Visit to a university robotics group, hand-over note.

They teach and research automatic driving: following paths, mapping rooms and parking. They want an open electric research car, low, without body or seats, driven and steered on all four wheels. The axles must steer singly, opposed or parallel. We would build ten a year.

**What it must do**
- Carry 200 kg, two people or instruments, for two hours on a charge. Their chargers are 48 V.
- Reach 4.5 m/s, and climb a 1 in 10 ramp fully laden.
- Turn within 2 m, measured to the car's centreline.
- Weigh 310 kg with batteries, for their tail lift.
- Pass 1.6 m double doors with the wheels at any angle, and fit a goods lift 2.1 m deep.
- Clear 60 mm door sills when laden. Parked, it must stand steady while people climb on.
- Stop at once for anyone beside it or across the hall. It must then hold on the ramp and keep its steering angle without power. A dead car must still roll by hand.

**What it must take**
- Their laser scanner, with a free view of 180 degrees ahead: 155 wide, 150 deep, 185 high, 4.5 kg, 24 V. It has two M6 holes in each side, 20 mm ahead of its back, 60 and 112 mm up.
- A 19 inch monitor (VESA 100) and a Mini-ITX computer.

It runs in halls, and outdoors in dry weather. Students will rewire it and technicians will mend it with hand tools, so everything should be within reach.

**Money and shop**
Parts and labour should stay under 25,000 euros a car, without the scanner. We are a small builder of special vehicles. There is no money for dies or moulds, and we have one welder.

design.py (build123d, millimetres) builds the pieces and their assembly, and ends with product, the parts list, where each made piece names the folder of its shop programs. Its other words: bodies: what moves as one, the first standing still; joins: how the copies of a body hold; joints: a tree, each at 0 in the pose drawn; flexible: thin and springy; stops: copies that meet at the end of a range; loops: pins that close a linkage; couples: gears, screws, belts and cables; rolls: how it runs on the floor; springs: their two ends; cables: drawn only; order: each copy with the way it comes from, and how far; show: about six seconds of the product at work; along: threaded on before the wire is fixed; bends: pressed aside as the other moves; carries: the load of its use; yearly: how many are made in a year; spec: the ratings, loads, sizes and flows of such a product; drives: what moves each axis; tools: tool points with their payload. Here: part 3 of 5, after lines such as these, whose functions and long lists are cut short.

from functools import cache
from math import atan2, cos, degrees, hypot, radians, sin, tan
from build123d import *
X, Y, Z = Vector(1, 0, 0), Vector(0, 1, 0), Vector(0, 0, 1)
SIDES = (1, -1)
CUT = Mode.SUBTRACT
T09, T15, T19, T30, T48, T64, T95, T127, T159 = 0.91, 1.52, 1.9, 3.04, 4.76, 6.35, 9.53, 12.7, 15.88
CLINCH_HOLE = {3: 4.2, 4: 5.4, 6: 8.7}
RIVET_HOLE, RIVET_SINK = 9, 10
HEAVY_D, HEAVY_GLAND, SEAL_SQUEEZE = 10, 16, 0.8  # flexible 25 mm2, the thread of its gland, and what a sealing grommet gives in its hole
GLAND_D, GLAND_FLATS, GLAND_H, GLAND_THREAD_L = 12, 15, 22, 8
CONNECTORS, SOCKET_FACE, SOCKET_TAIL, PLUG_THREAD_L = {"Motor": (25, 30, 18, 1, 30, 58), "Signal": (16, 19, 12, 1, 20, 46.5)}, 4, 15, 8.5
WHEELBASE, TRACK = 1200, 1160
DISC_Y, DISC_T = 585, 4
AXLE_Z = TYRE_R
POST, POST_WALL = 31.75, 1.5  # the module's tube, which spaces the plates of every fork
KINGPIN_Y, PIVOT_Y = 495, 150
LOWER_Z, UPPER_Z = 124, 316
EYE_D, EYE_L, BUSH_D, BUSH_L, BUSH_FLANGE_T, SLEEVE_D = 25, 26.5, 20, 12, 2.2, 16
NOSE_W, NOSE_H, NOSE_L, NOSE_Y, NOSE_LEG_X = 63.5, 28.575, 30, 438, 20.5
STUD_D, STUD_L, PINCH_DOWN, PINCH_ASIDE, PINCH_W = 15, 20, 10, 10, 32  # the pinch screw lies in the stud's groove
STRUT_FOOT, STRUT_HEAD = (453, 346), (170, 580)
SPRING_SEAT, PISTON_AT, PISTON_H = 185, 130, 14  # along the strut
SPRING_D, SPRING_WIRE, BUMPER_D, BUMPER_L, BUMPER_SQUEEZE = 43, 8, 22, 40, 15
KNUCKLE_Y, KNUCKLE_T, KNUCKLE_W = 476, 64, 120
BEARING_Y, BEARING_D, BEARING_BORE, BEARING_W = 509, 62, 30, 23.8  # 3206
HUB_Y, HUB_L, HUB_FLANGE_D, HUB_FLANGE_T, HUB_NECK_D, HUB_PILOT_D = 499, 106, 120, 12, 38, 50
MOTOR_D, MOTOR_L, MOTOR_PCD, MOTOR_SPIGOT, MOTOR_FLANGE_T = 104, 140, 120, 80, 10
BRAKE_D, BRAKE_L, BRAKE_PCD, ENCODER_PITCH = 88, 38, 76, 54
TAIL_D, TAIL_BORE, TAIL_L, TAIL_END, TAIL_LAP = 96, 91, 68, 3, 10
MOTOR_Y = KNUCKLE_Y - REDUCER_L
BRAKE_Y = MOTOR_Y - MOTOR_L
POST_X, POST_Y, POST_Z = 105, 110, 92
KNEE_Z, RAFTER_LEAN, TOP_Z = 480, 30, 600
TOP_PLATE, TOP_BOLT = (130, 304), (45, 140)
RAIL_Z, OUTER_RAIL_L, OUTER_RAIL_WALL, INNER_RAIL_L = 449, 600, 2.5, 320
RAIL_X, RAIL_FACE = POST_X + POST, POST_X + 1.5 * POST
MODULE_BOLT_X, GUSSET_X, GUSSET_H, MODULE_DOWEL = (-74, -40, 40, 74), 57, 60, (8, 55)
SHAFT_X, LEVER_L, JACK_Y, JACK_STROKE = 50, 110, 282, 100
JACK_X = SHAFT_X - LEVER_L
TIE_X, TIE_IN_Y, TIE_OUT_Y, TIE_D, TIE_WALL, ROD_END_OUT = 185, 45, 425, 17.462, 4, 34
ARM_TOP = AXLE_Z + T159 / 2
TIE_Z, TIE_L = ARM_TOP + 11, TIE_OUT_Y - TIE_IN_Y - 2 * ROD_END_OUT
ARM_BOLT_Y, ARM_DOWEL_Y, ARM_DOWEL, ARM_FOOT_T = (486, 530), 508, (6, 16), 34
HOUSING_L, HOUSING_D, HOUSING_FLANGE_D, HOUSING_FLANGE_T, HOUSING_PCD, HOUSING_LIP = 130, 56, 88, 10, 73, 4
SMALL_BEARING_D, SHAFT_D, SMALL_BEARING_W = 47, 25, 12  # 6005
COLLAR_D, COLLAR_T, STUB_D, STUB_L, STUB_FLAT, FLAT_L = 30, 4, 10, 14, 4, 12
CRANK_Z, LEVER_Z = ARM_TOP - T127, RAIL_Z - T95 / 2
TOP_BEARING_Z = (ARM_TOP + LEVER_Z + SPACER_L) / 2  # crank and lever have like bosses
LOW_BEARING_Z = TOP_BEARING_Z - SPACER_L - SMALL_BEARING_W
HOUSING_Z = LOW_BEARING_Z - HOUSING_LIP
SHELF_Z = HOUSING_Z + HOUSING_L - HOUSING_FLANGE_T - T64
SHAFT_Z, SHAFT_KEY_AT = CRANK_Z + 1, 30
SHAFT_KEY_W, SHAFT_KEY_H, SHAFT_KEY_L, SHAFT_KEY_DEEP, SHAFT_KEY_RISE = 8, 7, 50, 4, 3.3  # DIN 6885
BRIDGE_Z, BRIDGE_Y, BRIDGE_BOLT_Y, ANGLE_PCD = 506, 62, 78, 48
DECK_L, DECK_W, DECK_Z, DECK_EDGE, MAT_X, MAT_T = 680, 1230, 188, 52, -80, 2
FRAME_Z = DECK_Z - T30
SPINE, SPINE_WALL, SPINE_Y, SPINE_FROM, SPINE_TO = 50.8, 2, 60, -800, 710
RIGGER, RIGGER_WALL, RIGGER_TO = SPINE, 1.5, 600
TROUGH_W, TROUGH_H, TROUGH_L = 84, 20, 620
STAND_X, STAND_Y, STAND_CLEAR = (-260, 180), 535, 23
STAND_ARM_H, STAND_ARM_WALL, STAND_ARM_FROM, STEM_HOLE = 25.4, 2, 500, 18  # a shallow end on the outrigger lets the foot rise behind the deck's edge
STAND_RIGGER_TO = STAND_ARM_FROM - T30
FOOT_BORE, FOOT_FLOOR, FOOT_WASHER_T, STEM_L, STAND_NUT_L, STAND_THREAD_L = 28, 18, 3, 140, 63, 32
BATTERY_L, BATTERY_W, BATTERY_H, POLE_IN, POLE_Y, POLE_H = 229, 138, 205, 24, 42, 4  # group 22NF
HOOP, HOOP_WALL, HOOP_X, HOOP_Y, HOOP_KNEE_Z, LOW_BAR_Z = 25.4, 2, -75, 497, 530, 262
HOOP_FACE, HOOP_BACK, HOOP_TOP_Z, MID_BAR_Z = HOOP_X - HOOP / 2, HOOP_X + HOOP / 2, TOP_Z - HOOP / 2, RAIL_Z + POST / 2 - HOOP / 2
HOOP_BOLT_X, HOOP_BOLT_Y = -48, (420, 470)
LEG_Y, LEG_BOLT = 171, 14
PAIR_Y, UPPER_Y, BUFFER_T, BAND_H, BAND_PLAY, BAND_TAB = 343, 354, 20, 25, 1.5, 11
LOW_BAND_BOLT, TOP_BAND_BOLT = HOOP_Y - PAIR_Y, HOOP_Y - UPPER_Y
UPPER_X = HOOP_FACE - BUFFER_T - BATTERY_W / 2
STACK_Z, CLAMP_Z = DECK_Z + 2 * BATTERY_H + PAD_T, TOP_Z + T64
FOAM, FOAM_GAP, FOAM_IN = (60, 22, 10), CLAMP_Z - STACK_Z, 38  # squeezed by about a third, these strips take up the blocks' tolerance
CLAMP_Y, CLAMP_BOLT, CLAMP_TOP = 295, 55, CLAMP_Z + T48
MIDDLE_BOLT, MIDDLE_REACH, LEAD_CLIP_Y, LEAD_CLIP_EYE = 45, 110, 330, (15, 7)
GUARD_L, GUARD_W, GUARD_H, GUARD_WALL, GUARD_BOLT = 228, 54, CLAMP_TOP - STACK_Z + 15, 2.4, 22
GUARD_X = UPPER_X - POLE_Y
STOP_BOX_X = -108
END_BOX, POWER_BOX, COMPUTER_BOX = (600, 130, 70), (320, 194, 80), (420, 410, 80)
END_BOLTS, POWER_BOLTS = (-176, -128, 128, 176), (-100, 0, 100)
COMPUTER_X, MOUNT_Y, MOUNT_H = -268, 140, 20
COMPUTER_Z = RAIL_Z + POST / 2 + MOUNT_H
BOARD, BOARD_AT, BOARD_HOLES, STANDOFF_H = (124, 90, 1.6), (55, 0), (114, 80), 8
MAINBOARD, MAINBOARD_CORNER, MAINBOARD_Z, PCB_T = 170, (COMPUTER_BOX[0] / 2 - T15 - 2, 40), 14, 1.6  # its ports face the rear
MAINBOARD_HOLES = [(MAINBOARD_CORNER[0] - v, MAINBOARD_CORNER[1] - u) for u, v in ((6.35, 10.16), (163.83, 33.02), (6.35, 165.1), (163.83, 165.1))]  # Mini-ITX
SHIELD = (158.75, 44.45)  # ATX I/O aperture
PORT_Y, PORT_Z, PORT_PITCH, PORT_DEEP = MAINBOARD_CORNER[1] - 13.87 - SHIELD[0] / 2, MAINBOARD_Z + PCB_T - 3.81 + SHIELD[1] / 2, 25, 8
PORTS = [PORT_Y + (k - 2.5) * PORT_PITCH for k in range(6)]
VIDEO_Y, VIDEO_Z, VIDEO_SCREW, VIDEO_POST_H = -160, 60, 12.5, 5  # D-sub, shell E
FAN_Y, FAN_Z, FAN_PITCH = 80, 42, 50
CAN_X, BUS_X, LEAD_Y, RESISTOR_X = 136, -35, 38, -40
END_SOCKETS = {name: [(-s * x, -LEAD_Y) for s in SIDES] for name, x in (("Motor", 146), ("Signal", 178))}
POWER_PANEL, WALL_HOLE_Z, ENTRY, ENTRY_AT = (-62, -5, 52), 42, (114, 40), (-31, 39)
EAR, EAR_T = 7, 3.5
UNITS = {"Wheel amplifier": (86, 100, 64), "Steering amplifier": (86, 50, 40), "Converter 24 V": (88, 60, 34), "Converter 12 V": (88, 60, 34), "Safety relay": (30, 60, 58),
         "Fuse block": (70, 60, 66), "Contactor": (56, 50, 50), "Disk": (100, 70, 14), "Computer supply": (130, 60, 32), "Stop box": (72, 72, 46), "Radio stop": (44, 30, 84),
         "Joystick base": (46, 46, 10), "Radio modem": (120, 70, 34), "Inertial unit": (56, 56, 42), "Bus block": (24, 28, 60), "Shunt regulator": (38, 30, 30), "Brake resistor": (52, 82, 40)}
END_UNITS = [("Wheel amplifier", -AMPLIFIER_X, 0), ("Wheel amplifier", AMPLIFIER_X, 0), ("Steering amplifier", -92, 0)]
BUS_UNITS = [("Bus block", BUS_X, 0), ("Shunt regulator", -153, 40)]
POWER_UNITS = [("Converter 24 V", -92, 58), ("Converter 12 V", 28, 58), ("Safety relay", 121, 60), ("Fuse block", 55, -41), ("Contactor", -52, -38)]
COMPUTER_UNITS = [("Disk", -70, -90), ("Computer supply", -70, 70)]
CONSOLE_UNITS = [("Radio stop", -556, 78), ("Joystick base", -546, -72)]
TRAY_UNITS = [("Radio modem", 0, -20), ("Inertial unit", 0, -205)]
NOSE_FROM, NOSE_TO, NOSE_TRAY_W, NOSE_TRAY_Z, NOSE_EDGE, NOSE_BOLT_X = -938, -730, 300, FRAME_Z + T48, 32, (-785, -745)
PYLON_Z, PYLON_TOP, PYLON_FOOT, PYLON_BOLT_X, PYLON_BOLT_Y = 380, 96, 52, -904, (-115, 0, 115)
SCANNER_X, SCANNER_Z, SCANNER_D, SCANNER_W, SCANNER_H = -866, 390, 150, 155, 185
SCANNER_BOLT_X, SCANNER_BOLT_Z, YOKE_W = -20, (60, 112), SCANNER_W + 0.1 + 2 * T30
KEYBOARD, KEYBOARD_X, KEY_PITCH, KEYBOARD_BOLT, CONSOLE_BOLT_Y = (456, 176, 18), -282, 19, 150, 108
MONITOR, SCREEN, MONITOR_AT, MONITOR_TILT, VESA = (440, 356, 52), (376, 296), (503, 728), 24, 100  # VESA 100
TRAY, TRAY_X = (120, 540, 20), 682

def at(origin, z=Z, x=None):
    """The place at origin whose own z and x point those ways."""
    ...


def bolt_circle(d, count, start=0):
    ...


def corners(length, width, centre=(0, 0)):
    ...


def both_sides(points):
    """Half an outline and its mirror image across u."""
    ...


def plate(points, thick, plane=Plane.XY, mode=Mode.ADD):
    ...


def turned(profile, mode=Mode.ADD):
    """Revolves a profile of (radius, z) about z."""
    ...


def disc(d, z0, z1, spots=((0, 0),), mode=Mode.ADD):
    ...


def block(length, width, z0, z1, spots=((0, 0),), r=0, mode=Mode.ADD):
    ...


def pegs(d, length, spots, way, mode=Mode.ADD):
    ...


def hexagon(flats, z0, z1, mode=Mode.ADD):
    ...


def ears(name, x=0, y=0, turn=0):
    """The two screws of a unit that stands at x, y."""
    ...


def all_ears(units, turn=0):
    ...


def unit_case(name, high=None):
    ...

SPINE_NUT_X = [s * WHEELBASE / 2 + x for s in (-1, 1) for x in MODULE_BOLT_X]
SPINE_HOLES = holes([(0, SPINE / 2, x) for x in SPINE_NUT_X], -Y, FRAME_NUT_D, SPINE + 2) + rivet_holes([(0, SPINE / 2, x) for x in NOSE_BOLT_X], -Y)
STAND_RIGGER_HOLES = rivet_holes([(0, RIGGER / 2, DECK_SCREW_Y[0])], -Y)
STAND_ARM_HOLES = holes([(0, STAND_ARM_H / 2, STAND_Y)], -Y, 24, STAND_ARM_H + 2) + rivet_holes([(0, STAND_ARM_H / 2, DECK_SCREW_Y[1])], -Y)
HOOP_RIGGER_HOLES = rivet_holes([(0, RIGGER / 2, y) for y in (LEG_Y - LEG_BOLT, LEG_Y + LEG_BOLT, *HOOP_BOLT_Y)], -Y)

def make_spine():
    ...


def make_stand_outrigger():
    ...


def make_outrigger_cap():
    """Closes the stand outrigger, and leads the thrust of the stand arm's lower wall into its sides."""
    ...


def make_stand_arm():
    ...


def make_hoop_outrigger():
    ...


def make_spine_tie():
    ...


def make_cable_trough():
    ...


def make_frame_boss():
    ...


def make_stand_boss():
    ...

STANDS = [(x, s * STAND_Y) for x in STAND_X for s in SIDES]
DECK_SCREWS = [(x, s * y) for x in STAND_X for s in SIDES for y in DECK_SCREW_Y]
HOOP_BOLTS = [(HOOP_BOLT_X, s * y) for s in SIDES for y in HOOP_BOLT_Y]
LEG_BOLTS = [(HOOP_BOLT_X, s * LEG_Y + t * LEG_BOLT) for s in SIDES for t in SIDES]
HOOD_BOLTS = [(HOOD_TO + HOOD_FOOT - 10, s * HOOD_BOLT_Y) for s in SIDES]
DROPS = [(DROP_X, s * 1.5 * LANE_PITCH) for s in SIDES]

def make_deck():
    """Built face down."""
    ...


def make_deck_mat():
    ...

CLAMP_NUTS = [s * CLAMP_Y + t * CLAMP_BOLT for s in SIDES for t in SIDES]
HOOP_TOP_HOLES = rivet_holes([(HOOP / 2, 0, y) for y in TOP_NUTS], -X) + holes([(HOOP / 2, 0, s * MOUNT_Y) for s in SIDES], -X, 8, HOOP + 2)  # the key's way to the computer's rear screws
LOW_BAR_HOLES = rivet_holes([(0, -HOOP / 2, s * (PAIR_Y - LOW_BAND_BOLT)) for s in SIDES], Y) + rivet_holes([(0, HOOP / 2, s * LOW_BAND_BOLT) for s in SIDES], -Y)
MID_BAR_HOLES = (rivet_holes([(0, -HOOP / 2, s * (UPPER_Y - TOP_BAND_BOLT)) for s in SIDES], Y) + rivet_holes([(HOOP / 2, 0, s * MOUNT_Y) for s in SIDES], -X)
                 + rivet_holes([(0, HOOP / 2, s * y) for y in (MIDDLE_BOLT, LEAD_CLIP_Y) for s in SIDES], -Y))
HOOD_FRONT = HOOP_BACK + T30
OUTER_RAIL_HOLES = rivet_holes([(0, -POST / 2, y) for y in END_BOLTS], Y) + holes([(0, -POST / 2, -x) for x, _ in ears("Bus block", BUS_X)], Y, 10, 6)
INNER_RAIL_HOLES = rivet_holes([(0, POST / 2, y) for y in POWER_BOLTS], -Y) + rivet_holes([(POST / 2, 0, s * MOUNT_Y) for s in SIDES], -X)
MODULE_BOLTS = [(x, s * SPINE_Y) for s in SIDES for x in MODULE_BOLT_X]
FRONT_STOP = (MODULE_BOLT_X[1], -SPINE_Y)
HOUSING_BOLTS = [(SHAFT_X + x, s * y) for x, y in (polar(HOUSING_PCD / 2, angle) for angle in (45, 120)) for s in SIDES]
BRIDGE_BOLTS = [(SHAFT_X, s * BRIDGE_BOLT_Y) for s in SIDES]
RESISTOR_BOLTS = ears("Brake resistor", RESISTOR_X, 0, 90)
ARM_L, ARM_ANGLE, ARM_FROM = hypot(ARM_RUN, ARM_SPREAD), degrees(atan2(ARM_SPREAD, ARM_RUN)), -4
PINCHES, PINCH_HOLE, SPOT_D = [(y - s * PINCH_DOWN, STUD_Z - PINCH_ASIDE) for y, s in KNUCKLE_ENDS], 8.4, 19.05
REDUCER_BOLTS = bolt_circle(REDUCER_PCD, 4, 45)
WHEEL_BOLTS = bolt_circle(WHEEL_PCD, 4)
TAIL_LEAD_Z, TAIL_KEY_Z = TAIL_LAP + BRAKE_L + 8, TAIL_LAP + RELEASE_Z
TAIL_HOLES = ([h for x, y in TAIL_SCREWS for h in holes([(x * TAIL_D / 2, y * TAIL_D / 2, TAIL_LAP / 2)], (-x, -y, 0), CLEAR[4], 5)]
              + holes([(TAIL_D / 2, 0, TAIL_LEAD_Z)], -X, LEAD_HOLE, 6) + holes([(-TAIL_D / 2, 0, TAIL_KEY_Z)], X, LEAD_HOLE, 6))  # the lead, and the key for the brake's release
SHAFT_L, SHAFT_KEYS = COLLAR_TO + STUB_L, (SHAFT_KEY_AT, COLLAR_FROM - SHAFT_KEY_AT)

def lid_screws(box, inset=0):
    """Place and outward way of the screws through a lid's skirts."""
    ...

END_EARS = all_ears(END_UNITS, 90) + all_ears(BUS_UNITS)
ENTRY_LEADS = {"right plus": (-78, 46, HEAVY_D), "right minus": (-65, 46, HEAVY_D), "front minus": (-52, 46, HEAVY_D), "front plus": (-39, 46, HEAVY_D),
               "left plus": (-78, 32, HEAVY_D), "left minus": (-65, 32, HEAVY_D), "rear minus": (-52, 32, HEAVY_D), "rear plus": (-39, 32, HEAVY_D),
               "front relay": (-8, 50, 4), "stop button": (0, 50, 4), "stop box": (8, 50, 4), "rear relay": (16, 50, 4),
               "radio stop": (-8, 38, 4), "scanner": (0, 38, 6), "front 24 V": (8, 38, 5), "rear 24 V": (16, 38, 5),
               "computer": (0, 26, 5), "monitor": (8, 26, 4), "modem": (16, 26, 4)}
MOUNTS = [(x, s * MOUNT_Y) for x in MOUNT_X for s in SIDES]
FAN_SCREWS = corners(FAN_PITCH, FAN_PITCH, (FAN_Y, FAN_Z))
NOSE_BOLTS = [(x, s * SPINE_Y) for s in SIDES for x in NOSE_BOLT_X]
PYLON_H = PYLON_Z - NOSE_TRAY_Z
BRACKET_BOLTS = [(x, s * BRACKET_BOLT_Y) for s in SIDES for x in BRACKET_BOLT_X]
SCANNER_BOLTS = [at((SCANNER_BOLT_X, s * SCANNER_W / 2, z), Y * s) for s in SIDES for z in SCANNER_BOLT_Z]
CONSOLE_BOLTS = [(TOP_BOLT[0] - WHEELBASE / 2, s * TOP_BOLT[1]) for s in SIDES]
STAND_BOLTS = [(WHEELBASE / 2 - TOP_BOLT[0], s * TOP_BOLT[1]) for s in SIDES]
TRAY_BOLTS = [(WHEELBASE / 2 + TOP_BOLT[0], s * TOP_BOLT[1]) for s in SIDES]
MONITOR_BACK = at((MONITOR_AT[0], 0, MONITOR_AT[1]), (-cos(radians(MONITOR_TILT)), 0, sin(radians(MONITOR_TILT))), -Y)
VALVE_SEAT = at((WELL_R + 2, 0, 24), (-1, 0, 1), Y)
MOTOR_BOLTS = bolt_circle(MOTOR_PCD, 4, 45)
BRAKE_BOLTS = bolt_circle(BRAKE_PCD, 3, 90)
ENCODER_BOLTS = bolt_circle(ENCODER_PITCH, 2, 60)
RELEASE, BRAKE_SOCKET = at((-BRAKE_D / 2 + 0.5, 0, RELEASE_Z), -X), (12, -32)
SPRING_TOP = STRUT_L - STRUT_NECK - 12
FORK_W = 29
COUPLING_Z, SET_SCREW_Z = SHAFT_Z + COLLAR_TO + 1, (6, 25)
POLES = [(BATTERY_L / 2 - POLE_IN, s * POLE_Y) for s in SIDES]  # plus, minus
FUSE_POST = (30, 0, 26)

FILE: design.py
@cache
def make_monitor_back():
    with BuildPart() as back:
        for z, less in ((0, 110), (MONITOR[2] - 22, 30)):
            with BuildSketch(Plane.XY.offset(z)):
                RectangleRounded(MONITOR[0] - less, MONITOR[1] - less, 14)
        loft()
        disc(4, 0, 10, corners(VESA, VESA), CUT)
    return back.part


@cache
def make_monitor_screen():
    with BuildPart() as screen:
        block(SCREEN[0] - 3, SCREEN[1] - 3, MONITOR[2] - 5, MONITOR[2] - 3, [(0, 5)])
    return screen.part


@cache
def make_keyboard():
    length, width, height = KEYBOARD
    columns = [k + (k > 14) / 2 + (k > 17) / 2 - 11 for k in range(22)]
    keys = [(c * KEY_PITCH, r * KEY_PITCH) for c in columns for r in (-3, -2, -1, 0, 1, 2.6) if not (r == -3 and -9 < c < 0) and not (r == -1 and 4 < c < 7)]
    with BuildPart() as keyboard:
        block(length, width, 0, height, r=8)
        chamfer(keyboard.edges().group_by(Axis.Z)[-1], 3)
        for wide, spots in ((1, keys), (8, [(-4.5 * KEY_PITCH, -3 * KEY_PITCH)])):  # sealed short-travel keys
            with BuildSketch(Plane.XY.offset(height), mode=Mode.PRIVATE) as foot:
                Rectangle(wide * KEY_PITCH - 1, KEY_PITCH - 1)
            cap = extrude(foot.sketch, 1.6, taper=68, mode=Mode.PRIVATE)
            with Locations(spots):
                add(cap)
        disc(4, 0, 9, [(s * KEYBOARD_BOLT, 0) for s in SIDES], CUT)
    return keyboard.part


GRIP = Pos(0, 0, 20) * Rot(0, 32, 0)


@cache
def make_joystick_base():
    with BuildPart() as base:
        unit_case("Joystick base")
        turned([(0, 10), (20, 10), (12, 18), (0, 18)])
        with Locations(GRIP):
            Cylinder(10, 16)
    return base.part


@cache
def make_joystick_grip():
    with BuildPart() as grip:
        turned([(0, 8), (19, 8, 5), (22, 62), (0, 62)])
    return grip.part


@cache
def make_joystick_cap():
    with BuildPart() as cap:
        turned([(0, 62), (23, 62), (23, 84, 9), (0, 86)])
    return cap.part


PORT_FACE = COMPUTER_BOX[0] / 2
VIDEO_POSTS = [(0, s * VIDEO_SCREW) for s in SIDES]


@cache
def make_mainboard():
    """With its heat sink, memory, CAN card, ports and their shield; placed as in the case."""
    x, y, top = MAINBOARD_CORNER[0] - MAINBOARD / 2, MAINBOARD_CORNER[1] - MAINBOARD / 2, MAINBOARD_Z + PCB_T
    with BuildPart() as board:
        block(MAINBOARD, MAINBOARD, MAINBOARD_Z, top, [(x, y)])
        disc(3.96, MAINBOARD_Z, top, MAINBOARD_HOLES, CUT)
        block(24, 6 * PORT_PITCH - 4, top, PORT_Z + 16, [(PORT_FACE - 13, PORT_Y)])
        block(1, SHIELD[0] - 0.6, PORT_Z - SHIELD[1] / 2 + 0.3, PORT_Z + SHIELD[1] / 2 - 0.3, [(PORT_FACE - 0.5, PORT_Y)])
        block(2 * PORT_DEEP, 15, PORT_Z - 6.5, PORT_Z + 6.5, [(PORT_FACE, port) for port in PORTS], mode=CUT)
        block(62, 62, top, top + 6, [(x - 5, y)])
        block(62, 2, top + 6, top + 34, [(x - 5, y + k) for k in range(-30, 31, 6)])
        block(4, 130, top, top + 30, [(x - 56, y)])
        block(110, 2, top, top + 50, [(x + 4, y + 70)])
    return board.part


@cache
def make_video_socket():
    """Its flange lies on the wall's inner face at z = 0."""
    with BuildPart() as socket:
        block(12.5, 31, -6, 0, r=1)
        block(11, 19, -22, -6, r=2)
        block(8, 16.4, 0, 6, r=2.5)
        disc(3, -6, 0, VIDEO_POSTS, CUT)
    return socket.part


@cache
def make_video_post():
    with BuildPart() as post:
        hexagon(5, 0, VIDEO_POST_H)
        shank(3, 6)
        disc(3, 0.5, VIDEO_POST_H, mode=CUT)
    return post.part


@cache
def make_video_plug():
    # its two jack screws are drawn as one with the hood
    with BuildPart() as plug:
        plate(both_sides([(0, 17), (26, 17, 4), (42, 7, 2)]), 15, Plane.XY.offset(-7.5))
        pegs(3, 3.5, [(0, s * VIDEO_SCREW, 0) for s in SIDES], -X)
    return plug.part


@cache
def make_fan():
    # the impeller is drawn as one with its frame
    with BuildPart() as fan:
        block(60, 60, 0, 15, r=4)
        disc(57, 0, 15, mode=CUT)
        disc(26, 0, 14)
        block(58, 3, 0, 2)
        with Locations((0, 0, 8.5)), PolarLocations(19, 7):
            Box(16, 12, 1, rotation=(40, 0, 0))
        disc(4, 0, 15, corners(FAN_PITCH, FAN_PITCH), CUT)
    return fan.part


# Standard parts

def shank(d, length):
    tip = min(0.6, 0.12 * d)
    turned([(0, 0), (d / 2, 0), (d / 2, tip - length), (d / 2 - tip, -length), (0, -length)])


@cache
def make_cap_screw(d, length):
    head, key = {3: (5.5, 2.5), 4: (7, 3), 6: (10, 5), 8: (13, 6), 10: (16, 8), 12: (18, 10)}[d]
    with BuildPart() as screw:
        turned([(0, 0), (head / 2, 0), (head / 2, 0.9 * d), (head / 2 - 0.09 * d, d), (0, d)])
        shank(d, length)
        hexagon(key, 0.45 * d, d, CUT)
    return screw.part


@cache
def make_button_screw(d, length):
    head, high, key = {4: (7.6, 2.2, 2.5), 6: (10.5, 3.3, 4)}[d]
    with BuildPart() as screw:
        turned([(0, 0), (head / 2, 0), (head / 2, 0.15 * high), (0.42 * head, 0.55 * high), (0.4 * d, high), (0, high)])
        shank(d, length)
        hexagon(key, 0.4 * high, high, CUT)
    return screw.part


@cache
def make_set_screw():
    with BuildPart() as screw:
        shank(4, 8)
        hexagon(2, -2.5, 0, CUT)
    return screw.part


FLATS = {6: 10, 8: 13, 10: 16, 12: 18, 20: 30}


@cache
def make_hex_bolt(d, length):
    with BuildPart() as bolt:
        hexagon(FLATS[d], 0, {6: 4, 10: 6.4}[d])
        shank(d, length)
    return bolt.part


@cache
def make_shoulder_screw(length):
    """ISO 7379, 10 with M8; the head bears on z = 0."""
    with BuildPart() as screw:
        turned([(0, 7), (7.4, 7), (8, 6.4), (8, 0), (4.98, 0), (4.98, -length), (4, -length), (4, -length - 12.3), (3.3, -length - 13), (0, -length - 13)])
        hexagon(5, 2.8, 7, CUT)
    return screw.part


@cache
def make_lock_nut(d):
    steel, high = {6: (5.2, 7), 8: (6.8, 9.2), 10: (8.4, 11.4)}[d]
    with BuildPart() as nut:
        hexagon(FLATS[d], 0, steel)
        turned([(0, steel), (0.47 * FLATS[d], steel), (0.4 * FLATS[d], high), (0, high)])
        disc(d, 0, high, mode=CUT)
    return nut.part


@cache
def make_jam_nut(d):
    with BuildPart() as nut:
        hexagon(FLATS[d], 0, d / 2)
        disc(d, 0, d / 2, mode=CUT)
    return nut.part


@cache
def make_clinch_nut(d):
    body, high = {4: (7.9, 2), 6: (11, 4)}[d]
    with BuildPart() as nut:
        turned([(d / 2, -0.9), (CLINCH_HOLE[d] / 2, -0.9), (CLINCH_HOLE[d] / 2, 0), (body / 2, 0), (body / 2, high), (d / 2, high)])
    return nut.part


@cache
def make_sleeve(outside, bore, length):
    with BuildPart() as sleeve:
        disc(outside, 0, length)
        disc(bore, 0, length, mode=CUT)
    return sleeve.part


@cache
def make_dowel(d, length):
    with BuildPart() as dowel:
        disc(d, 0, length)
        chamfer(dowel.edges().filter_by(GeomType.CIRCLE), d / 10)
    return dowel.part


@cache
def make_rivet_nut():
    """M6, its small countersunk head flush at z = 0."""
    with BuildPart() as nut:
        turned([(3.2, 0), (RIVET_SINK / 2, 0), (RIVET_HOLE / 2, -0.5), (RIVET_HOLE / 2, -11), (3, -11), (3, -4), (3.2, -4)])
    return nut.part


@cache
def make_stand_stem():
    with BuildPart() as stem:
        shank(16, STEM_L)
    return stem.part


@cache
def make_grommet(hole, panel, *leads, squeeze=0):
    r = hole / 2
    with BuildPart() as grommet:
        turned([(0, -2), (r, -2), (r + 2, -0.6), (r + 2, 0), (r + squeeze, 0), (r + squeeze, panel), (r + 2, panel), (r + 2, panel + 2), (0, panel + 2)])
        for x, y, d in leads:
            disc(d + 0.1, -2, panel + 2, [(x, y)], CUT)
    return grommet.part


@cache
def make_entry_plate():
    with BuildPart() as entry:
        block(*ENTRY, 0, T15, [ENTRY_AT], r=5)
        for z in (-2, T15):
            block(ENTRY[0] + 4, ENTRY[1] + 4, z, z + 2, [ENTRY_AT], r=7)
        for x, y, d in ENTRY_LEADS.values():
            disc(d + 0.1, -2, T15 + 2, [(x, y)], CUT)
    return entry.part


@cache
def make_gland(d, flats, lead):
    r = flats / 2 - 0.2
    with BuildPart() as gland:
        turned([(0, -GLAND_THREAD_L), (d / 2, -GLAND_THREAD_L), (d / 2, 7), (r, 7), (r, GLAND_H, 3), (0, GLAND_H)])
        hexagon(flats, 0, 4)
        hexagon(flats, 7, GLAND_H - 7)
        disc(lead + 0.2, -GLAND_THREAD_L, GLAND_H, mode=CUT)
    return gland.part


@cache
def make_gland_nut(d, flats, high):
    with BuildPart() as nut:
        hexagon(flats, 0, high)
        disc(d, 0, high, mode=CUT)
    return nut.part


@cache
def make_socket(name):
    """Its flange lies on the wall's outer face at z = 0."""
    panel, _, coupling, _, outside, _ = CONNECTORS[name]
    floor, insert = SOCKET_FACE - PLUG_THREAD_L - 1, coupling / 2 - 2
    with BuildPart() as socket:
        turned([(0, -SOCKET_TAIL), (panel / 2, -SOCKET_TAIL), (panel / 2, 0), (outside / 2, 0), (outside / 2, SOCKET_FACE), (coupling / 2, SOCKET_FACE), (coupling / 2, floor), (insert, floor),
                (insert, SOCKET_FACE), (0, SOCKET_FACE)])
        block(2, 1.6, floor, SOCKET_FACE, [(insert, 0)], mode=CUT)  # key
    return socket.part


@cache
def make_plug(name):
    # its coupling ring is drawn as one with the body
    _, _, coupling, _, outside, length = CONNECTORS[name]
    r, bore = outside / 2, coupling / 2 - 1.8
    with BuildPart() as plug:
        turned([(0, 0.5), (bore, 0.5), (bore, -PLUG_THREAD_L), (coupling / 2, -PLUG_THREAD_L), (coupling / 2, 0), (r, 0), (r, 10), (r - 1.5, 10), (r - 1.5, length - 14), (r - 4, length - 10),
                (r - 4, length, 1), (0, length)])
        disc(2, 0, 10, bolt_circle(outside + 0.6, 12), CUT)
    return plug.part


@cache
def make_rubber_mount():
    with BuildPart() as mount:
        disc(20, 0, MOUNT_H)
        shank(6, 12)
        disc(6, MOUNT_H - 8, MOUNT_H, mode=CUT)
    return mount.part


# Places

MODULES = [Pos(-WHEELBASE / 2, 0, 0), Pos(WHEELBASE / 2, 0, 0) * Rot(0, 0, 180)]
CORNERS = [(module * Rot(0, 0, 90 - 90 * s), s) for module in MODULES for s in SIDES]  # with the side of its x on which the deck lies
ENDS = ["front", "rear"]
WHEELS = ["front right", "front left", "rear left", "rear right"]
LEVELS = (LOWER_Z, UPPER_Z)
OVER, HALF_TURN, QUARTER_TURN = Rot(180, 0, 0), Rot(0, 0, 180), Rot(0, 0, 90)


def in_modules(*places):
    return [module * place for module in MODULES for place in places]


def in_corners(*places):
    return [corner * place for corner, _ in CORNERS for place in places]


def handed(places):
    return [corner * place for corner, s in CORNERS for place in places(s)]


def on(base, spots, z, turn=Location()):
    return [base * Pos(x, y, z) * turn for x, y in spots]


def in_holes(bases, table):
    return [base * at(h["at"], -Vector(h["along"])) for base in bases for h in table if h["d"] == RIVET_HOLE]


def unit_places(name, base, units, z, turn=Location()):
    return on(base, [(x, y) for unit, x, y in units if unit == name], z, turn)


def outboard(y):
    return at((0, y, AXLE_Z), Y, -X)


def inboard(y, s=1):
    return at((0, y, AXLE_Z), -Y, X * -s)


def lid_places(base, box, inset=0):
    return [base * at(spot, -way if inset else way) for spot, way in lid_screws(box, inset)]


CAR = Location()
STRUT = at((0, *STRUT_FOOT), (0, STRUT_HEAD[0] - STRUT_FOOT[0], STRUT_HEAD[1] - STRUT_FOOT[1]), X)
JACK = at((JACK_X, JACK_Y, RAIL_Z), -Y, Z)
END = at((-RAIL_FACE, 0, RAIL_Z), -X, -Y)
POWER = MODULES[1] * at((RAIL_FACE, 0, RAIL_Z), X, Y)
COMPUTER = Pos(COMPUTER_X, 0, COMPUTER_Z)
VIDEO = COMPUTER * at((T15 - PORT_FACE, VIDEO_Y, VIDEO_Z), -X, Z)
SCANNER = Pos(SCANNER_X, 0, SCANNER_Z)
SENSOR_TRAY = Pos(TRAY_X, 0, TOP_Z)
STOP_BOX = Pos(STOP_BOX_X, -CLAMP_Y, CLAMP_TOP)

STOP_BUTTON = MODULES[0] * Pos(*FRONT_STOP, TOP_Z)
JOYSTICK = unit_places("Joystick base", CAR, CONSOLE_UNITS, TOP_Z + T48, QUARTER_TURN)[0]
POWER_WALL = [POWER * at((T15 - POWER_BOX[0] / 2, y, WALL_HOLE_Z), -X) for y in POWER_PANEL]
SPINES = [at((0, s * SPINE_Y, FRAME_Z - SPINE / 2), X, Y) for s in SIDES]
STAND_RIGGERS = [at((x, 0, FRAME_Z - RIGGER / 2), Y * s, X * -s) for x in STAND_X for s in SIDES]
STAND_ARMS = [rigger * Pos(0, (RIGGER - STAND_ARM_H) / 2, 0) for rigger in STAND_RIGGERS]
HOOP_RIGGERS = [at((HOOP_BOLT_X, 0, FRAME_Z - RIGGER / 2), Y * s, X * -s) for s in SIDES]
TOP_BAR, MID_BAR, LOW_BAR = (at((HOOP_X, 0, z), Y, Z) for z in (HOOP_TOP_Z, MID_BAR_Z, LOW_BAR_Z))
OUTER_RAILS, INNER_RAILS = (in_modules(at((x, 0, RAIL_Z), Y, Z)) for x in (-RAIL_X, RAIL_X))
PIVOTS = [(s * POST_X, PIVOT_Y, z) for z in LEVELS for s in SIDES]
EYES = handed(lambda s: [at((t * POST_X, PIVOT_Y, z), X) for z in LEVELS for t in (s, -s)])
STRUT_EYES = [(0, *STRUT_FOOT), (0, *STRUT_HEAD)]
BALLS = in_corners(Pos(0, KINGPIN_Y, LOWER_Z) * Rot(0, 180, 0), Pos(0, KINGPIN_Y, UPPER_Z))
RIMS = [place * Rot(0, 0, turn) for place, turn in zip(in_corners(outboard(TRACK / 2)), (0, -90, 90, 180))]
MIDDLE = Pos(HOOP_BACK, 0, 0) * HALF_TURN  # the pair of blocks behind the hoop
PAIRS = [*on(CAR, [(HOOP_FACE, s * PAIR_Y) for s in SIDES], 0), MIDDLE]
BANDS = ([(pair * Pos(0, 0, LOW_BAR_Z), 2 * BATTERY_W, BATTERY_L, LOW_BAND_BOLT) for pair in PAIRS]
         + [(Pos(HOOP_FACE, s * UPPER_Y, MID_BAR_Z), BATTERY_L, BATTERY_W + BUFFER_T, TOP_BAND_BOLT) for s in SIDES])
BAND_WASHERS = [band * at((-T15, s * bolt, 0), -X, Y * s) for band, *_, bolt in BANDS for s in SIDES]
FOAM_STRIPS = ([band * at((-depth - FOAM_GAP, s * (width / 2 - FOAM_IN), 0), X) for band, width, depth, _ in BANDS for s in SIDES]
               + on(MIDDLE, [(FOAM_IN - MIDDLE_REACH, s * FOAM_IN) for s in SIDES], DECK_Z + BATTERY_H + FOAM_GAP, OVER)
               + on(CAR, [(UPPER_X + 28, s * CLAMP_Y) for s in SIDES], CLAMP_Z, QUARTER_TURN * OVER))
LEAD_CLIPS = [at((HOOP_BACK, s * LEAD_CLIP_Y, MID_BAR_Z), X, Z) for s in SIDES]
BATTERIES = ([pair * Pos(-BATTERY_L / 2, s * BATTERY_W / 2, DECK_Z) * HALF_TURN for pair in PAIRS for s in SIDES]
             + [Pos(UPPER_X, s * UPPER_Y, STACK_Z - BATTERY_H) * Rot(0, 0, 90 * s) for s in SIDES])
GUARDS = [Pos(GUARD_X, s * UPPER_Y, STACK_Z) * Rot(0, 0, 90 - 90 * s) for s in SIDES]
BLOCKS = dict(zip(("right outer", "right inner", "left inner", "left outer", "left middle", "right middle", "right upper", "left upper"), BATTERIES))
# Each string from its plus end: the block, and the ways in which the lugs point on its plus and its minus pole.
# Every link joins a minus to the next plus. The blocks are turned and not mirrored, so the two strings run opposite ways.
STRINGS = [[("right inner", 0, -165), ("right outer", 165, 60), ("right upper", 180, 0), ("right middle", 180, 0)],
           [("left middle", 0, 180), ("left upper", 0, 180), ("left outer", -60, -165), ("left inner", 165, 0)]]
# Each string's poles from its front end, where its fuse stands clear of the hood.
STRING_POLES = [[Pos((BLOCKS[name] * Pos(*pole, BATTERY_H + POLE_H)).position) * Rot(0, 0, turn) for name, *turns in string for pole, turn in zip(POLES, turns)][::s] for string, s in zip(STRINGS, SIDES)]
FUSES = [poles[0] for poles in STRING_POLES]
LUGS = [lug for (fuse, *poles), s in zip(STRING_POLES, SIDES) for lug in (fuse * Pos(FUSE_POST) * Rot(0, 0, -135 * s), *poles)]

PLACES = {
    # Centre frame and deck
    "Spine": SPINES,
    "Spine tie": [at((x, 0, FRAME_Z - RIGGER / 2), Y, -X) for x in (*STAND_X, HOOP_BOLT_X)],
    "Stand outrigger": STAND_RIGGERS,
    "Outrigger cap": [rigger * Pos(0, 0, STAND_RIGGER_TO) for rigger in STAND_RIGGERS],
    "Stand arm": STAND_ARMS,
    "Hoop outrigger": HOOP_RIGGERS,
    "Cable trough": [Pos(0, 0, FRAME_Z - SPINE - TROUGH_H)],
    "Frame boss": on(CAR, [(x, s * SPINE_Y) for s in SIDES for x in SPINE_NUT_X], FRAME_Z - SPINE),
    "Stand boss": on(CAR, STANDS, FRAME_Z - STAND_NUT_L),
    "Spine rivet nut": in_holes(SPINES, SPINE_HOLES),
    "Outrigger rivet nut": in_holes(STAND_RIGGERS, STAND_RIGGER_HOLES) + in_holes(STAND_ARMS, STAND_ARM_HOLES) + in_holes(HOOP_RIGGERS, HOOP_RIGGER_HOLES),
    "Module dowel": on(CAR, [(t * WHEELBASE / 2, s * SPINE_Y) for s in SIDES for t in SIDES], FRAME_Z - SPINE),
    "Deck": [Pos(0, 0, DECK_Z) * OVER],
    "Deck nut": on(CAR, HOOD_BOLTS, FRAME_Z, OVER),
    "Deck gland": on(CAR, DROPS, DECK_Z),
    "Deck gland nut": on(CAR, DROPS, FRAME_Z, OVER),
    "Deck screw": on(CAR, DECK_SCREWS, DECK_Z),
    "Deck mat": [Pos(0, 0, DECK_Z)],
    "Stand foot": on(CAR, STANDS, STAND_CLEAR),
    "Stand stem": on(CAR, STANDS, STAND_CLEAR + STEM_L),
    "Stand washer": on(CAR, STANDS, STAND_CLEAR + FOOT_FLOOR),
    # Axle module frames
    "Module post": in_modules(*[at((s * POST_X, t * POST_Y, 0), Z, X * s) for s in SIDES for t in SIDES]),
    "Module rafter": in_modules(*[at((s * POST_X, t * POST_Y, KNEE_Z), Z, X * s) * Rot(0, -RAFTER_LEAN, 0) for s in SIDES for t in SIDES]),
    "Pivot plate": in_modules(*[at((s * POST_X + t * POST / 2, 0, z), X * t, Z) for s in SIDES for z in LEVELS for t in SIDES]),
    "Module cheek": in_modules(CAR, HALF_TURN),
    "Cheek gusset": in_modules(*[at((s * GUSSET_X - t * T30 / 2, 0, FRAME_Z + T30), X * t, Y * t) for s in SIDES for t in SIDES]),
    "Steering shelf": in_modules(Pos(0, 0, SHELF_Z)),
    "Outer rail": OUTER_RAILS,
    "Inner rail": INNER_RAILS,
    "Jack lug": in_modules(*[Pos(JACK_X, JACK_Y, RAIL_Z + z) for z in (POST / 2, -POST / 2 - T30)]),
    "Top plate": in_modules(Pos(0, 0, TOP_Z - T30)),
    "Top plate nut": in_modules(*on(CAR, corners(2 * TOP_BOLT[0], 2 * TOP_BOLT[1]), TOP_Z - T30, OVER)),
    "Strut plate": in_modules(*[at((s * POST / 2, 0, STRUT_HEAD[1]), X * s, Z) for s in SIDES]),
    "Outer rail rivet nut": in_holes(OUTER_RAILS, OUTER_RAIL_HOLES),
    "Inner rail rivet nut": in_holes(INNER_RAILS, INNER_RAIL_HOLES),
    "Module bolt": in_modules(*on(CAR, MODULE_BOLTS, FRAME_Z + T30)),
    # Suspension
    "Arm nose": in_corners(*[at((0, NOSE_Y, z), Y) for z in LEVELS]),
    "Arm tube": handed(lambda s: [at((t * POST_X, PIVOT_Y + EYE_D / 2, z), Y, X * t) * Rot(0, -ARM_ANGLE, 0) for z in LEVELS for t in (s, -s)]),
    "Arm eye": [eye * Pos(0, 0, -EYE_L / 2) for eye in EYES],
    "Strut lug": in_corners(*[at((s * POST / 2, *STRUT_FOOT), X * s, Z) for s in SIDES]),
    "Pivot bush": [eye * turn * Pos(0, 0, EYE_L / 2) for eye in EYES for turn in (CAR, OVER)],
    "Pivot sleeve": in_corners(*[at(p, X) for p in PIVOTS]),
    "Pivot bolt": in_corners(*[at(p, X * (p[0] / POST_X)) * Pos(0, 0, POST / 2 + T30) for p in PIVOTS]),
    "Pivot nut": in_corners(*[at(p, X * (-p[0] / POST_X)) * Pos(0, 0, POST / 2 + T30) for p in PIVOTS]),
    "Ball joint housing": BALLS,
    "Ball joint stud": BALLS,
    "Ball joint boot": BALLS,
    "Ball joint jam nut": in_corners(*[at((0, NOSE_Y + NOSE_L, z), Y) for z in LEVELS]),
    "Strut body": in_corners(STRUT),
    "Strut rod": in_corners(STRUT),
    "Strut spring": in_corners(STRUT * Pos(0, 0, SPRING_SEAT)),  # its helper is drawn as one with it
    "Strut bumper": in_corners(STRUT * Pos(0, 0, SPRING_TOP - BUMPER_L)),
    "Strut sleeve": in_corners(*[at(p, X) for p in STRUT_EYES]),
    "Strut bolt": handed(lambda s: [at(p, X * s) * Pos(0, 0, POST / 2 + t) for p, t in zip(STRUT_EYES, (T48, T30))]),
    "Strut nut": handed(lambda s: [at(p, X * -s) * Pos(0, 0, POST / 2 + t) for p, t in zip(STRUT_EYES, (T48, T30))]),
    # Wheel drives
    "Knuckle": in_corners(outboard(KNUCKLE_Y)),
    "Pinch screw": handed(lambda s: [outboard(KNUCKLE_Y) * at((s * PINCH_W / 2, y, z), X * s) for y, z in PINCHES]),
    "Pinch nut": handed(lambda s: [outboard(KNUCKLE_Y) * at((-s * PINCH_W / 2, y, z), X * -s) for y, z in PINCHES]),
    "Wheel bearing outer ring": in_corners(outboard(BEARING_Y)),
    "Wheel bearing inner ring": in_corners(outboard(BEARING_Y)),
    "Wheel bearing circlip": in_corners(outboard(BEARING_Y + BEARING_W)),
    "Hub": in_corners(outboard(HUB_Y)),
    "Hub nut": in_corners(inboard(BEARING_Y)),
    "Hub cap": in_corners(outboard(HUB_Y + HUB_L)),
    "Reducer case": in_corners(outboard(MOTOR_Y)),
    "Reducer sun": in_corners(outboard(MOTOR_Y)),
    "Reducer carrier": in_corners(outboard(MOTOR_Y)),
    "Reducer output": in_corners(outboard(MOTOR_Y)),
    "Reducer screw": in_corners(*on(outboard(KNUCKLE_Y), REDUCER_BOLTS, KNUCKLE_T)),
    "Motor stator": handed(lambda s: [inboard(MOTOR_Y, s)]),
    "Motor armature": in_corners(inboard(MOTOR_Y)),
    "Motor bearing": in_corners(inboard(MOTOR_Y), inboard(MOTOR_Y - 124)),
    "Motor screw": in_corners(*on(inboard(MOTOR_Y), MOTOR_BOLTS, MOTOR_FLANGE_T)),
    "Brake body": handed(lambda s: [inboard(BRAKE_Y, s)]),
    "Brake disc": in_corners(inboard(BRAKE_Y)),
    "Brake release": handed(lambda s: [inboard(BRAKE_Y, s) * RELEASE]),
    "Brake screw": handed(lambda s: on(inboard(BRAKE_Y, s), BRAKE_BOLTS, BRAKE_L)),
    "Wheel encoder": handed(lambda s: [inboard(BRAKE_Y - BRAKE_L, s)]),
    "Wheel encoder disc": in_corners(inboard(BRAKE_Y - BRAKE_L)),
    "Wheel encoder screw": handed(lambda s: on(inboard(BRAKE_Y - BRAKE_L, s), ENCODER_BOLTS, 3)),
    "Tail cap": handed(lambda s: [inboard(BRAKE_Y + TAIL_LAP, s)]),
    "Tail cap screw": handed(lambda s: [inboard(BRAKE_Y + TAIL_LAP, s) * at(h["at"], -Vector(h["along"]), Z) for h in TAIL_HOLES[:3]]),
    "Tail cap grommet": handed(lambda s: [inboard(BRAKE_Y + TAIL_LAP, s) * at((TAIL_D / 2, 0, TAIL_LEAD_Z), -X)]),
    "Tail cap plug": handed(lambda s: [inboard(BRAKE_Y + TAIL_LAP, s) * at((-TAIL_D / 2, 0, TAIL_KEY_Z), -X)]),
    "Rim": RIMS,
    "Tyre": [place * Rot(180 * ("right" in name), 0, 0) for place, name in zip(RIMS, WHEELS)],
    "Tyre valve": [place * VALVE_SEAT for place in RIMS],
    "Wheel bolt": in_corners(*on(outboard(DISC_Y), WHEEL_BOLTS, DISC_T)),
    # Steering
    "Bearing housing": in_modules(Pos(SHAFT_X, 0, HOUSING_Z)),
    "Housing screw": in_modules(*on(CAR, HOUSING_BOLTS, HOUSING_Z + HOUSING_L)),
    "Steering bearing outer ring": in_modules(Pos(SHAFT_X, 0, LOW_BEARING_Z), Pos(SHAFT_X, 0, TOP_BEARING_Z)),
    "Steering bearing inner ring": in_modules(Pos(SHAFT_X, 0, LOW_BEARING_Z), Pos(SHAFT_X, 0, TOP_BEARING_Z)),
    "Bearing spacer": in_modules(Pos(SHAFT_X, 0, LOW_BEARING_Z + SMALL_BEARING_W)),
    "Steering circlip": in_modules(Pos(SHAFT_X, 0, TOP_BEARING_Z + SMALL_BEARING_W)),
    "Steering shaft": in_modules(Pos(SHAFT_X, 0, SHAFT_Z)),
    "Steering lever": in_modules(Pos(SHAFT_X, 0, LEVER_Z)),
    "Bellcrank key": in_modules(*[at((SHAFT_X + SHAFT_D / 2 - SHAFT_KEY_DEEP, 0, SHAFT_Z + z), X, Z) for z in SHAFT_KEYS]),
    "Bellcrank": in_modules(Pos(SHAFT_X, 0, CRANK_Z)),
    "Bellcrank boss": in_modules(Pos(SHAFT_X, 0, CRANK_Z), Pos(SHAFT_X, 0, LEVER_Z + T127) * OVER),
    "Bellcrank washer": in_modules(Pos(SHAFT_X, 0, CRANK_Z) * OVER),
    "Bellcrank screw": in_modules(Pos(SHAFT_X, 0, CRANK_Z - 4) * OVER),
    "Jack body": in_modules(JACK),
    "Jack screw": in_modules(JACK),
    "Jack rod": in_modules(JACK),
    "Jack sleeve": in_modules(Pos(JACK_X, JACK_Y, RAIL_Z)),
    "Jack anchor bolt": in_modules(Pos(JACK_X, JACK_Y, RAIL_Z + POST / 2 + T30)),
    "Jack rod pin": in_modules(Pos(JACK_X, 0, RAIL_Z + FORK_W / 2)),
    "Jack anchor nut": in_modules(Pos(JACK_X, JACK_Y, RAIL_Z - POST / 2 - T30) * OVER),
    "Jack rod nut": in_modules(Pos(JACK_X, 0, RAIL_Z + FORK_W / 2 - 30) * OVER),
    "Encoder bridge": in_modules(Pos(SHAFT_X, 0, SHELF_Z + T64)),
    "Bridge screw": in_modules(*on(CAR, BRIDGE_BOLTS, SHELF_Z + T64 + T19)),
    "Steering encoder": in_modules(Pos(SHAFT_X, 0, BRIDGE_Z)),
    "Steering encoder shaft": in_modules(Pos(SHAFT_X, 0, BRIDGE_Z)),
    "Steering encoder screw": in_modules(*on(Pos(SHAFT_X, 0, 0), bolt_circle(ANGLE_PCD, 3, 90), BRIDGE_Z - T19, OVER)),
    "Encoder coupling": in_modules(Pos(SHAFT_X, 0, COUPLING_Z)),
    "Coupling screw": in_modules(*[at((SHAFT_X + STUB_FLAT + 8, 0, COUPLING_Z + z), X) for z in SET_SCREW_Z]),
    "Steering arm": handed(lambda s: [at((0, KINGPIN_Y, AXLE_Z - s * T159 / 2), Z * s, X * s)]),
    "Steering arm dowel": handed(lambda s: [at((s * (KNUCKLE_W - ARM_DOWEL[1]) / 2, ARM_DOWEL_Y, AXLE_Z), X * s)]),
    "Steering arm screw": handed(lambda s: [at((s * (KNUCKLE_W / 2 + ARM_FOOT_T), y, AXLE_Z), X * s) for y in ARM_BOLT_Y]),
    "Tie rod": handed(lambda s: [at((s * TIE_X, TIE_IN_Y + ROD_END_OUT, TIE_Z), Y)]),
    "Inner rod end": handed(lambda s: [at((s * TIE_X, TIE_IN_Y, TIE_Z), -Y)]),
    "Inner rod end ball": handed(lambda s: [at((s * TIE_X, TIE_IN_Y, TIE_Z), -Y)]),
    "Outer rod end": handed(lambda s: [at((s * TIE_X, TIE_OUT_Y, TIE_Z), Y)]),
    "Outer rod end ball": handed(lambda s: [at((s * TIE_X, TIE_OUT_Y, TIE_Z), Y)]),
    "Inner jam nut": handed(lambda s: [at((s * TIE_X, TIE_IN_Y + ROD_END_OUT, TIE_Z), -Y)]),
    "Outer jam nut": handed(lambda s: [at((s * TIE_X, TIE_OUT_Y - ROD_END_OUT, TIE_Z), Y)]),
    "Rod end spacer": handed(lambda s: on(CAR, [(s * TIE_X, TIE_IN_Y), (s * TIE_X, TIE_OUT_Y)], ARM_TOP)),
    "Rod end screw": handed(lambda s: on(CAR, [(s * TIE_X, TIE_IN_Y), (s * TIE_X, TIE_OUT_Y)], TIE_Z + 8)),
    # Axle electronics
    "End box": in_modules(END),
    "End box lid": in_modules(END),
    "End box screw": in_modules(*on(END, [(x, 0) for x in END_BOLTS], T15)),
    "End box nut": in_modules(*on(END, END_EARS, 0, OVER), *lid_places(END, END_BOX, T09 + T15)),
    "End lid screw": in_modules(*lid_places(END, END_BOX)),
    "End box grommet": in_modules(END * Pos(BUS_X, LEAD_Y, 0)),
    "Feed grommet": in_modules(END * Pos(BUS_X, -LEAD_Y, 0)),
    "Small gland": in_modules(END * Pos(CAN_X, LEAD_Y, 0) * OVER),
    "Small gland nut": in_modules(END * Pos(CAN_X, LEAD_Y, T15)),
    "Motor socket": in_modules(*on(END, END_SOCKETS["Motor"], 0, OVER)),
    "Motor socket nut": in_modules(*on(END, END_SOCKETS["Motor"], T15)),
    "Motor plug": in_modules(*on(END, END_SOCKETS["Motor"], -SOCKET_FACE, OVER)),
    "Signal socket": in_modules(*on(END, END_SOCKETS["Signal"], 0, OVER)),
    "Signal socket nut": in_modules(*on(END, END_SOCKETS["Signal"], T15)),
    "Signal plug": in_modules(*on(END, END_SOCKETS["Signal"], -SOCKET_FACE, OVER)),
    "Wheel amplifier": in_modules(*unit_places("Wheel amplifier", END, END_UNITS, T15, QUARTER_TURN)),
    "Steering amplifier": in_modules(*unit_places("Steering amplifier", END, END_UNITS, T15, QUARTER_TURN)),
    "Bus block": in_modules(*unit_places("Bus block", END, BUS_UNITS, T15)),
    "Shunt regulator": in_modules(*unit_places("Shunt regulator", END, BUS_UNITS, T15)),
    "Amplifier screw": in_modules(*on(END, END_EARS, T15 + EAR_T)),
    "Brake resistor": in_modules(Pos(RESISTOR_X, 0, SHELF_Z) * QUARTER_TURN * OVER),
    "Resistor screw": in_modules(*on(CAR, RESISTOR_BOLTS, SHELF_Z - EAR_T, OVER)),
    "Axle board": in_modules(END * Pos(*BOARD_AT, STANDOFF_H)),
    "Board standoff": in_modules(*on(END, corners(*BOARD_HOLES, BOARD_AT), 0)),
    "Board screw": in_modules(*on(END, corners(*BOARD_HOLES, BOARD_AT), STANDOFF_H + BOARD[2])),
    # Batteries
    "Hoop sole": [at((HOOP_X, s * HOOP_Y, DECK_Z + T48 * (s < 0)), Z * s) for s in SIDES],
    "Right hoop post": [at((HOOP_X, HOOP_Y, 0), Z, Y)],
    "Left hoop post": [at((HOOP_X, -HOOP_Y, 0), Z, -Y)],
    "Hoop knee": [at((HOOP_X, s * HOOP_Y, HOOP_KNEE_Z), Z, Y * s) * Rot(0, -45, 0) for s in SIDES],
    "Hoop top": [TOP_BAR],
    "Hoop mid bar": [MID_BAR],
    "Hoop low bar": [LOW_BAR],
    "Hoop leg": on(CAR, [(HOOP_X, s * LEG_Y) for s in SIDES], 0),
    "Leg sole": on(CAR, [(HOOP_X, s * LEG_Y) for s in SIDES], DECK_Z),
    "Post rivet nut": [at((HOOP_FACE, s * HOOP_Y, z), -X) for s in SIDES for z in (LOW_BAR_Z, MID_BAR_Z)],
    "Top rivet nut": in_holes([TOP_BAR], HOOP_TOP_HOLES),
    "Mid rivet nut": in_holes([MID_BAR], MID_BAR_HOLES),
    "Low rivet nut": in_holes([LOW_BAR], LOW_BAR_HOLES),
    "Hoop screw": on(CAR, HOOP_BOLTS, DECK_Z + T48) + on(CAR, LEG_BOLTS, DECK_Z + T64),
    "Battery": BATTERIES,
    "Lower band": [band for band, *_ in BANDS[:3]],
    "Upper band": [band for band, *_ in BANDS[3:]],
    "Lower band washer": BAND_WASHERS[:6],
    "Upper band washer": BAND_WASHERS[6:],
    "Band screw": [washer * Pos(0, 0, T30) for washer in BAND_WASHERS],
    "Foam strip": FOAM_STRIPS,
    "Battery pad": on(CAR, [(UPPER_X, s * UPPER_Y) for s in SIDES], DECK_Z + BATTERY_H),
    "Battery buffer": [at((HOOP_FACE, s * UPPER_Y, MID_BAR_Z), -X) for s in SIDES],
    "Clamp spacer": on(CAR, [(HOOP_X, s * CLAMP_Y) for s in SIDES], TOP_Z),
    "Battery clamp": on(CAR, [(0, s * CLAMP_Y) for s in SIDES], CLAMP_Z),
    "Clamp screw": on(CAR, [(HOOP_X, y) for y in CLAMP_NUTS], CLAMP_TOP),
    "Middle clamp": [MIDDLE * Pos(0, 0, MID_BAR_Z)],
    "Middle clamp screw": [at((HOOD_FRONT + T30, s * MIDDLE_BOLT, MID_BAR_Z), X) for s in SIDES],
    "Battery hood": [Pos(0, 0, DECK_Z)],
    "Hood screw": on(CAR, HOOD_BOLTS, DECK_Z + T30),
    "Terminal fuse": FUSES,
    "Battery lug": LUGS,
    "Pole bolt": [lug * Pos(0, 0, 2) for lug in FUSES + LUGS],
    "Pole cap": FUSES + LUGS,
    "Lead clip": LEAD_CLIPS,
    "Lead clip screw": [clip * Pos(0, 0, 1.6) for clip in LEAD_CLIPS],
    "Terminal guard": GUARDS,
    "Guard screw": on(CAR, [(GUARD_X, s * CLAMP_Y + t * GUARD_BOLT) for s in SIDES for t in SIDES], STACK_Z + GUARD_H),
    # Power box and stop buttons
    "Power box": [POWER],
    "Power box lid": [POWER],
    "Power box screw": on(POWER, [(x, 0) for x in POWER_BOLTS], T15),
    "Power box nut": on(POWER, all_ears(POWER_UNITS), 0, OVER) + lid_places(POWER, POWER_BOX, T09 + T15),
    "Power lid screw": lid_places(POWER, POWER_BOX),
    "Power box grommet": [POWER * at((POWER_BOX[0] / 2 - T15, 0, 0), X)],
    "Converter 24 V": unit_places("Converter 24 V", POWER, POWER_UNITS, T15),
    "Converter 12 V": unit_places("Converter 12 V", POWER, POWER_UNITS, T15),
    "Safety relay": unit_places("Safety relay", POWER, POWER_UNITS, T15),
    "Fuse block": unit_places("Fuse block", POWER, POWER_UNITS, T15),
    "Contactor": unit_places("Contactor", POWER, POWER_UNITS, T15),
    "Power unit screw": on(POWER, all_ears(POWER_UNITS), T15 + EAR_T),
    "Isolator": POWER_WALL[:1],
    "Charge socket": POWER_WALL[1:2],
    "Charge cap": [POWER_WALL[1] * Pos(0, 0, 14)],
    "Reset button": [POWER_WALL[2] * Pos(0, 0, T15)],
    "Panel nut": [place * Pos(0, 0, T15) for place in POWER_WALL[:2]] + [POWER_WALL[2] * OVER, STOP_BUTTON * Pos(0, 0, -T30) * OVER],
    "Stop button": [STOP_BUTTON],
    "Stop button head": [STOP_BUTTON],
    "Stop box": [STOP_BOX],
    "Stop box head": [STOP_BOX * Pos(0, 0, UNITS["Stop box"][2])],
    "Stop box screw": on(STOP_BOX, ears("Stop box"), EAR_T),
    # Computer and console
    "Rubber mount": on(CAR, MOUNTS, COMPUTER_Z - MOUNT_H),
    "Computer case": [COMPUTER],
    "Computer lid": [COMPUTER],
    "Mount screw": on(CAR, MOUNTS, COMPUTER_Z + T15),
    "Computer nut": on(COMPUTER, all_ears(COMPUTER_UNITS), 0, OVER) + lid_places(COMPUTER, COMPUTER_BOX, T09 + T15),
    "Computer lid screw": lid_places(COMPUTER, COMPUTER_BOX),
    "Computer grommet": [COMPUTER * at((T15 - COMPUTER_BOX[0] / 2, 20, WALL_HOLE_Z), -X)],
    "Mainboard standoff": on(COMPUTER, MAINBOARD_HOLES, 0),
    "Mainboard": [COMPUTER],
    "Mainboard screw": on(COMPUTER, MAINBOARD_HOLES, MAINBOARD_Z + PCB_T),
    "Disk": unit_places("Disk", COMPUTER, COMPUTER_UNITS, T15),
    "Computer supply": unit_places("Computer supply", COMPUTER, COMPUTER_UNITS, T15),
    "Computer unit screw": on(COMPUTER, all_ears(COMPUTER_UNITS), T15 + EAR_T),
    "Fan": [COMPUTER * at((COMPUTER_BOX[0] / 2 - T15, FAN_Y, FAN_Z), -X)],
    "Fan screw": [COMPUTER * at((COMPUTER_BOX[0] / 2, y, z), X) for y, z in FAN_SCREWS],
    "Video socket": [VIDEO],
    "Video post": on(VIDEO, VIDEO_POSTS, T15),
    "Video plug": [COMPUTER * Pos(-PORT_FACE - VIDEO_POST_H, VIDEO_Y, VIDEO_Z) * HALF_TURN],
    "Console plate": [Pos(0, 0, TOP_Z)],
    "Console screw": on(CAR, CONSOLE_BOLTS + [(HOOP_X, s * CONSOLE_BOLT_Y) for s in SIDES], TOP_Z + T48),
    "Keyboard": [Pos(KEYBOARD_X, 0, TOP_Z + T48)],
    "Keyboard screw": on(CAR, [(KEYBOARD_X + s * KEYBOARD_BOLT, 0) for s in SIDES], TOP_Z, OVER),
    "Radio stop": unit_places("Radio stop", CAR, CONSOLE_UNITS, TOP_Z + T48, QUARTER_TURN),
    "Joystick base": [JOYSTICK],
    "Joystick grip": [JOYSTICK * GRIP],
    "Joystick cap": [JOYSTICK * GRIP],
    "Console unit screw": on(CAR, all_ears(CONSOLE_UNITS, 90), TOP_Z + T48 + EAR_T),
    # Monitor and sensors
    "Monitor stand": [Pos(0, 0, TOP_Z)],
    "Rear top screw": on(CAR, STAND_BOLTS, TOP_Z + T30) + on(CAR, TRAY_BOLTS, TOP_Z + T15),
    "Monitor": [MONITOR_BACK],
    "Monitor back": [MONITOR_BACK],
    "Monitor screen": [MONITOR_BACK],
    "Monitor screw": on(MONITOR_BACK, corners(VESA, VESA), -T30, OVER),
    "Sensor tray": [SENSOR_TRAY],
    "Sensor tray nut": on(SENSOR_TRAY, all_ears(TRAY_UNITS, 90), 0, OVER),
    "Radio modem": unit_places("Radio modem", SENSOR_TRAY, TRAY_UNITS, T15, QUARTER_TURN),
    "Inertial unit": unit_places("Inertial unit", SENSOR_TRAY, TRAY_UNITS, T15, QUARTER_TURN),
    "Sensor screw": on(SENSOR_TRAY, all_ears(TRAY_UNITS, 90), T15 + EAR_T),
    "Nose tray": [Pos(0, 0, NOSE_TRAY_Z) * OVER],
    "Nose screw": on(CAR, NOSE_BOLTS, NOSE_TRAY_Z),
    "Nose pylon": [at((NOSE_FROM, 0, NOSE_TRAY_Z + PYLON_H / 2), X, Z)],
    "Pylon nut": on(CAR, [(PYLON_BOLT_X, y) for y in PYLON_BOLT_Y], NOSE_TRAY_Z + T48) + on(CAR, BRACKET_BOLTS, PYLON_Z - T48, OVER),
    "Pylon screw": on(CAR, [(PYLON_BOLT_X, y) for y in PYLON_BOLT_Y], FRAME_Z, OVER),
    "Bracket screw": on(CAR, BRACKET_BOLTS, PYLON_Z + T30),

    "Scanner bracket": [Pos(SCANNER_X, 0, PYLON_Z)],
    "Scanner": [SCANNER],
    "Scanner window": [SCANNER],
    "Scanner plug": on(SCANNER, [(-24, s * 26) for s in SIDES], SCANNER_H),
    "Scanner washer": [SCANNER * bolt * Pos(0, 0, (YOKE_W - SCANNER_W) / 2) for bolt in SCANNER_BOLTS],
    "Scanner screw": [SCANNER * bolt * Pos(0, 0, (YOKE_W - SCANNER_W) / 2 + 1.6) for bolt in SCANNER_BOLTS],
}

if __name__ == "__main__":
    assembly = Compound(children=[
        *[place * make_spine() for place in PLACES["Spine"]],  # Spine
        *[place * make_spine_tie() for place in PLACES["Spine tie"]],  # Spine tie
        *[place * make_stand_outrigger() for place in PLACES["Stand outrigger"]],  # Stand outrigger
        *[place * make_outrigger_cap() for place in PLACES["Outrigger cap"]],  # Outrigger cap
        *[place * make_stand_arm() for place in PLACES["Stand arm"]],  # Stand arm
        *[place * make_hoop_outrigger() for place in PLACES["Hoop outrigger"]],  # Hoop outrigger
        *[place * make_cable_trough() for place in PLACES["Cable trough"]],  # Cable trough
        *[place * make_frame_boss() for place in PLACES["Frame boss"]],  # Frame boss
        *[place * make_stand_boss() for place in PLACES["Stand boss"]],  # Stand boss
        *[place * make_rivet_nut() for place in PLACES["Spine rivet nut"]],  # Spine rivet nut
        *[place * make_rivet_nut() for place in PLACES["Outrigger rivet nut"]],  # Outrigger rivet nut
        *[place * make_dowel(*MODULE_DOWEL) for place in PLACES["Module dowel"]],  # Module dowel
        *[place * make_deck() for place in PLACES["Deck"]],  # Deck
        *[place * make_clinch_nut(6) for place in PLACES["Deck nut"]],  # Deck nut
        *[place * make_gland(HEAVY_GLAND, 19, HEAVY_D) for place in PLACES["Deck gland"]],  # Deck gland
        *[place * make_gland_nut(HEAVY_GLAND, 19, 3) for place in PLACES["Deck gland nut"]],  # Deck gland nut
        *[place * make_button_screw(6, 16) for place in PLACES["Deck screw"]],  # Deck screw
        *[place * make_deck_mat() for place in PLACES["Deck mat"]],  # Deck mat
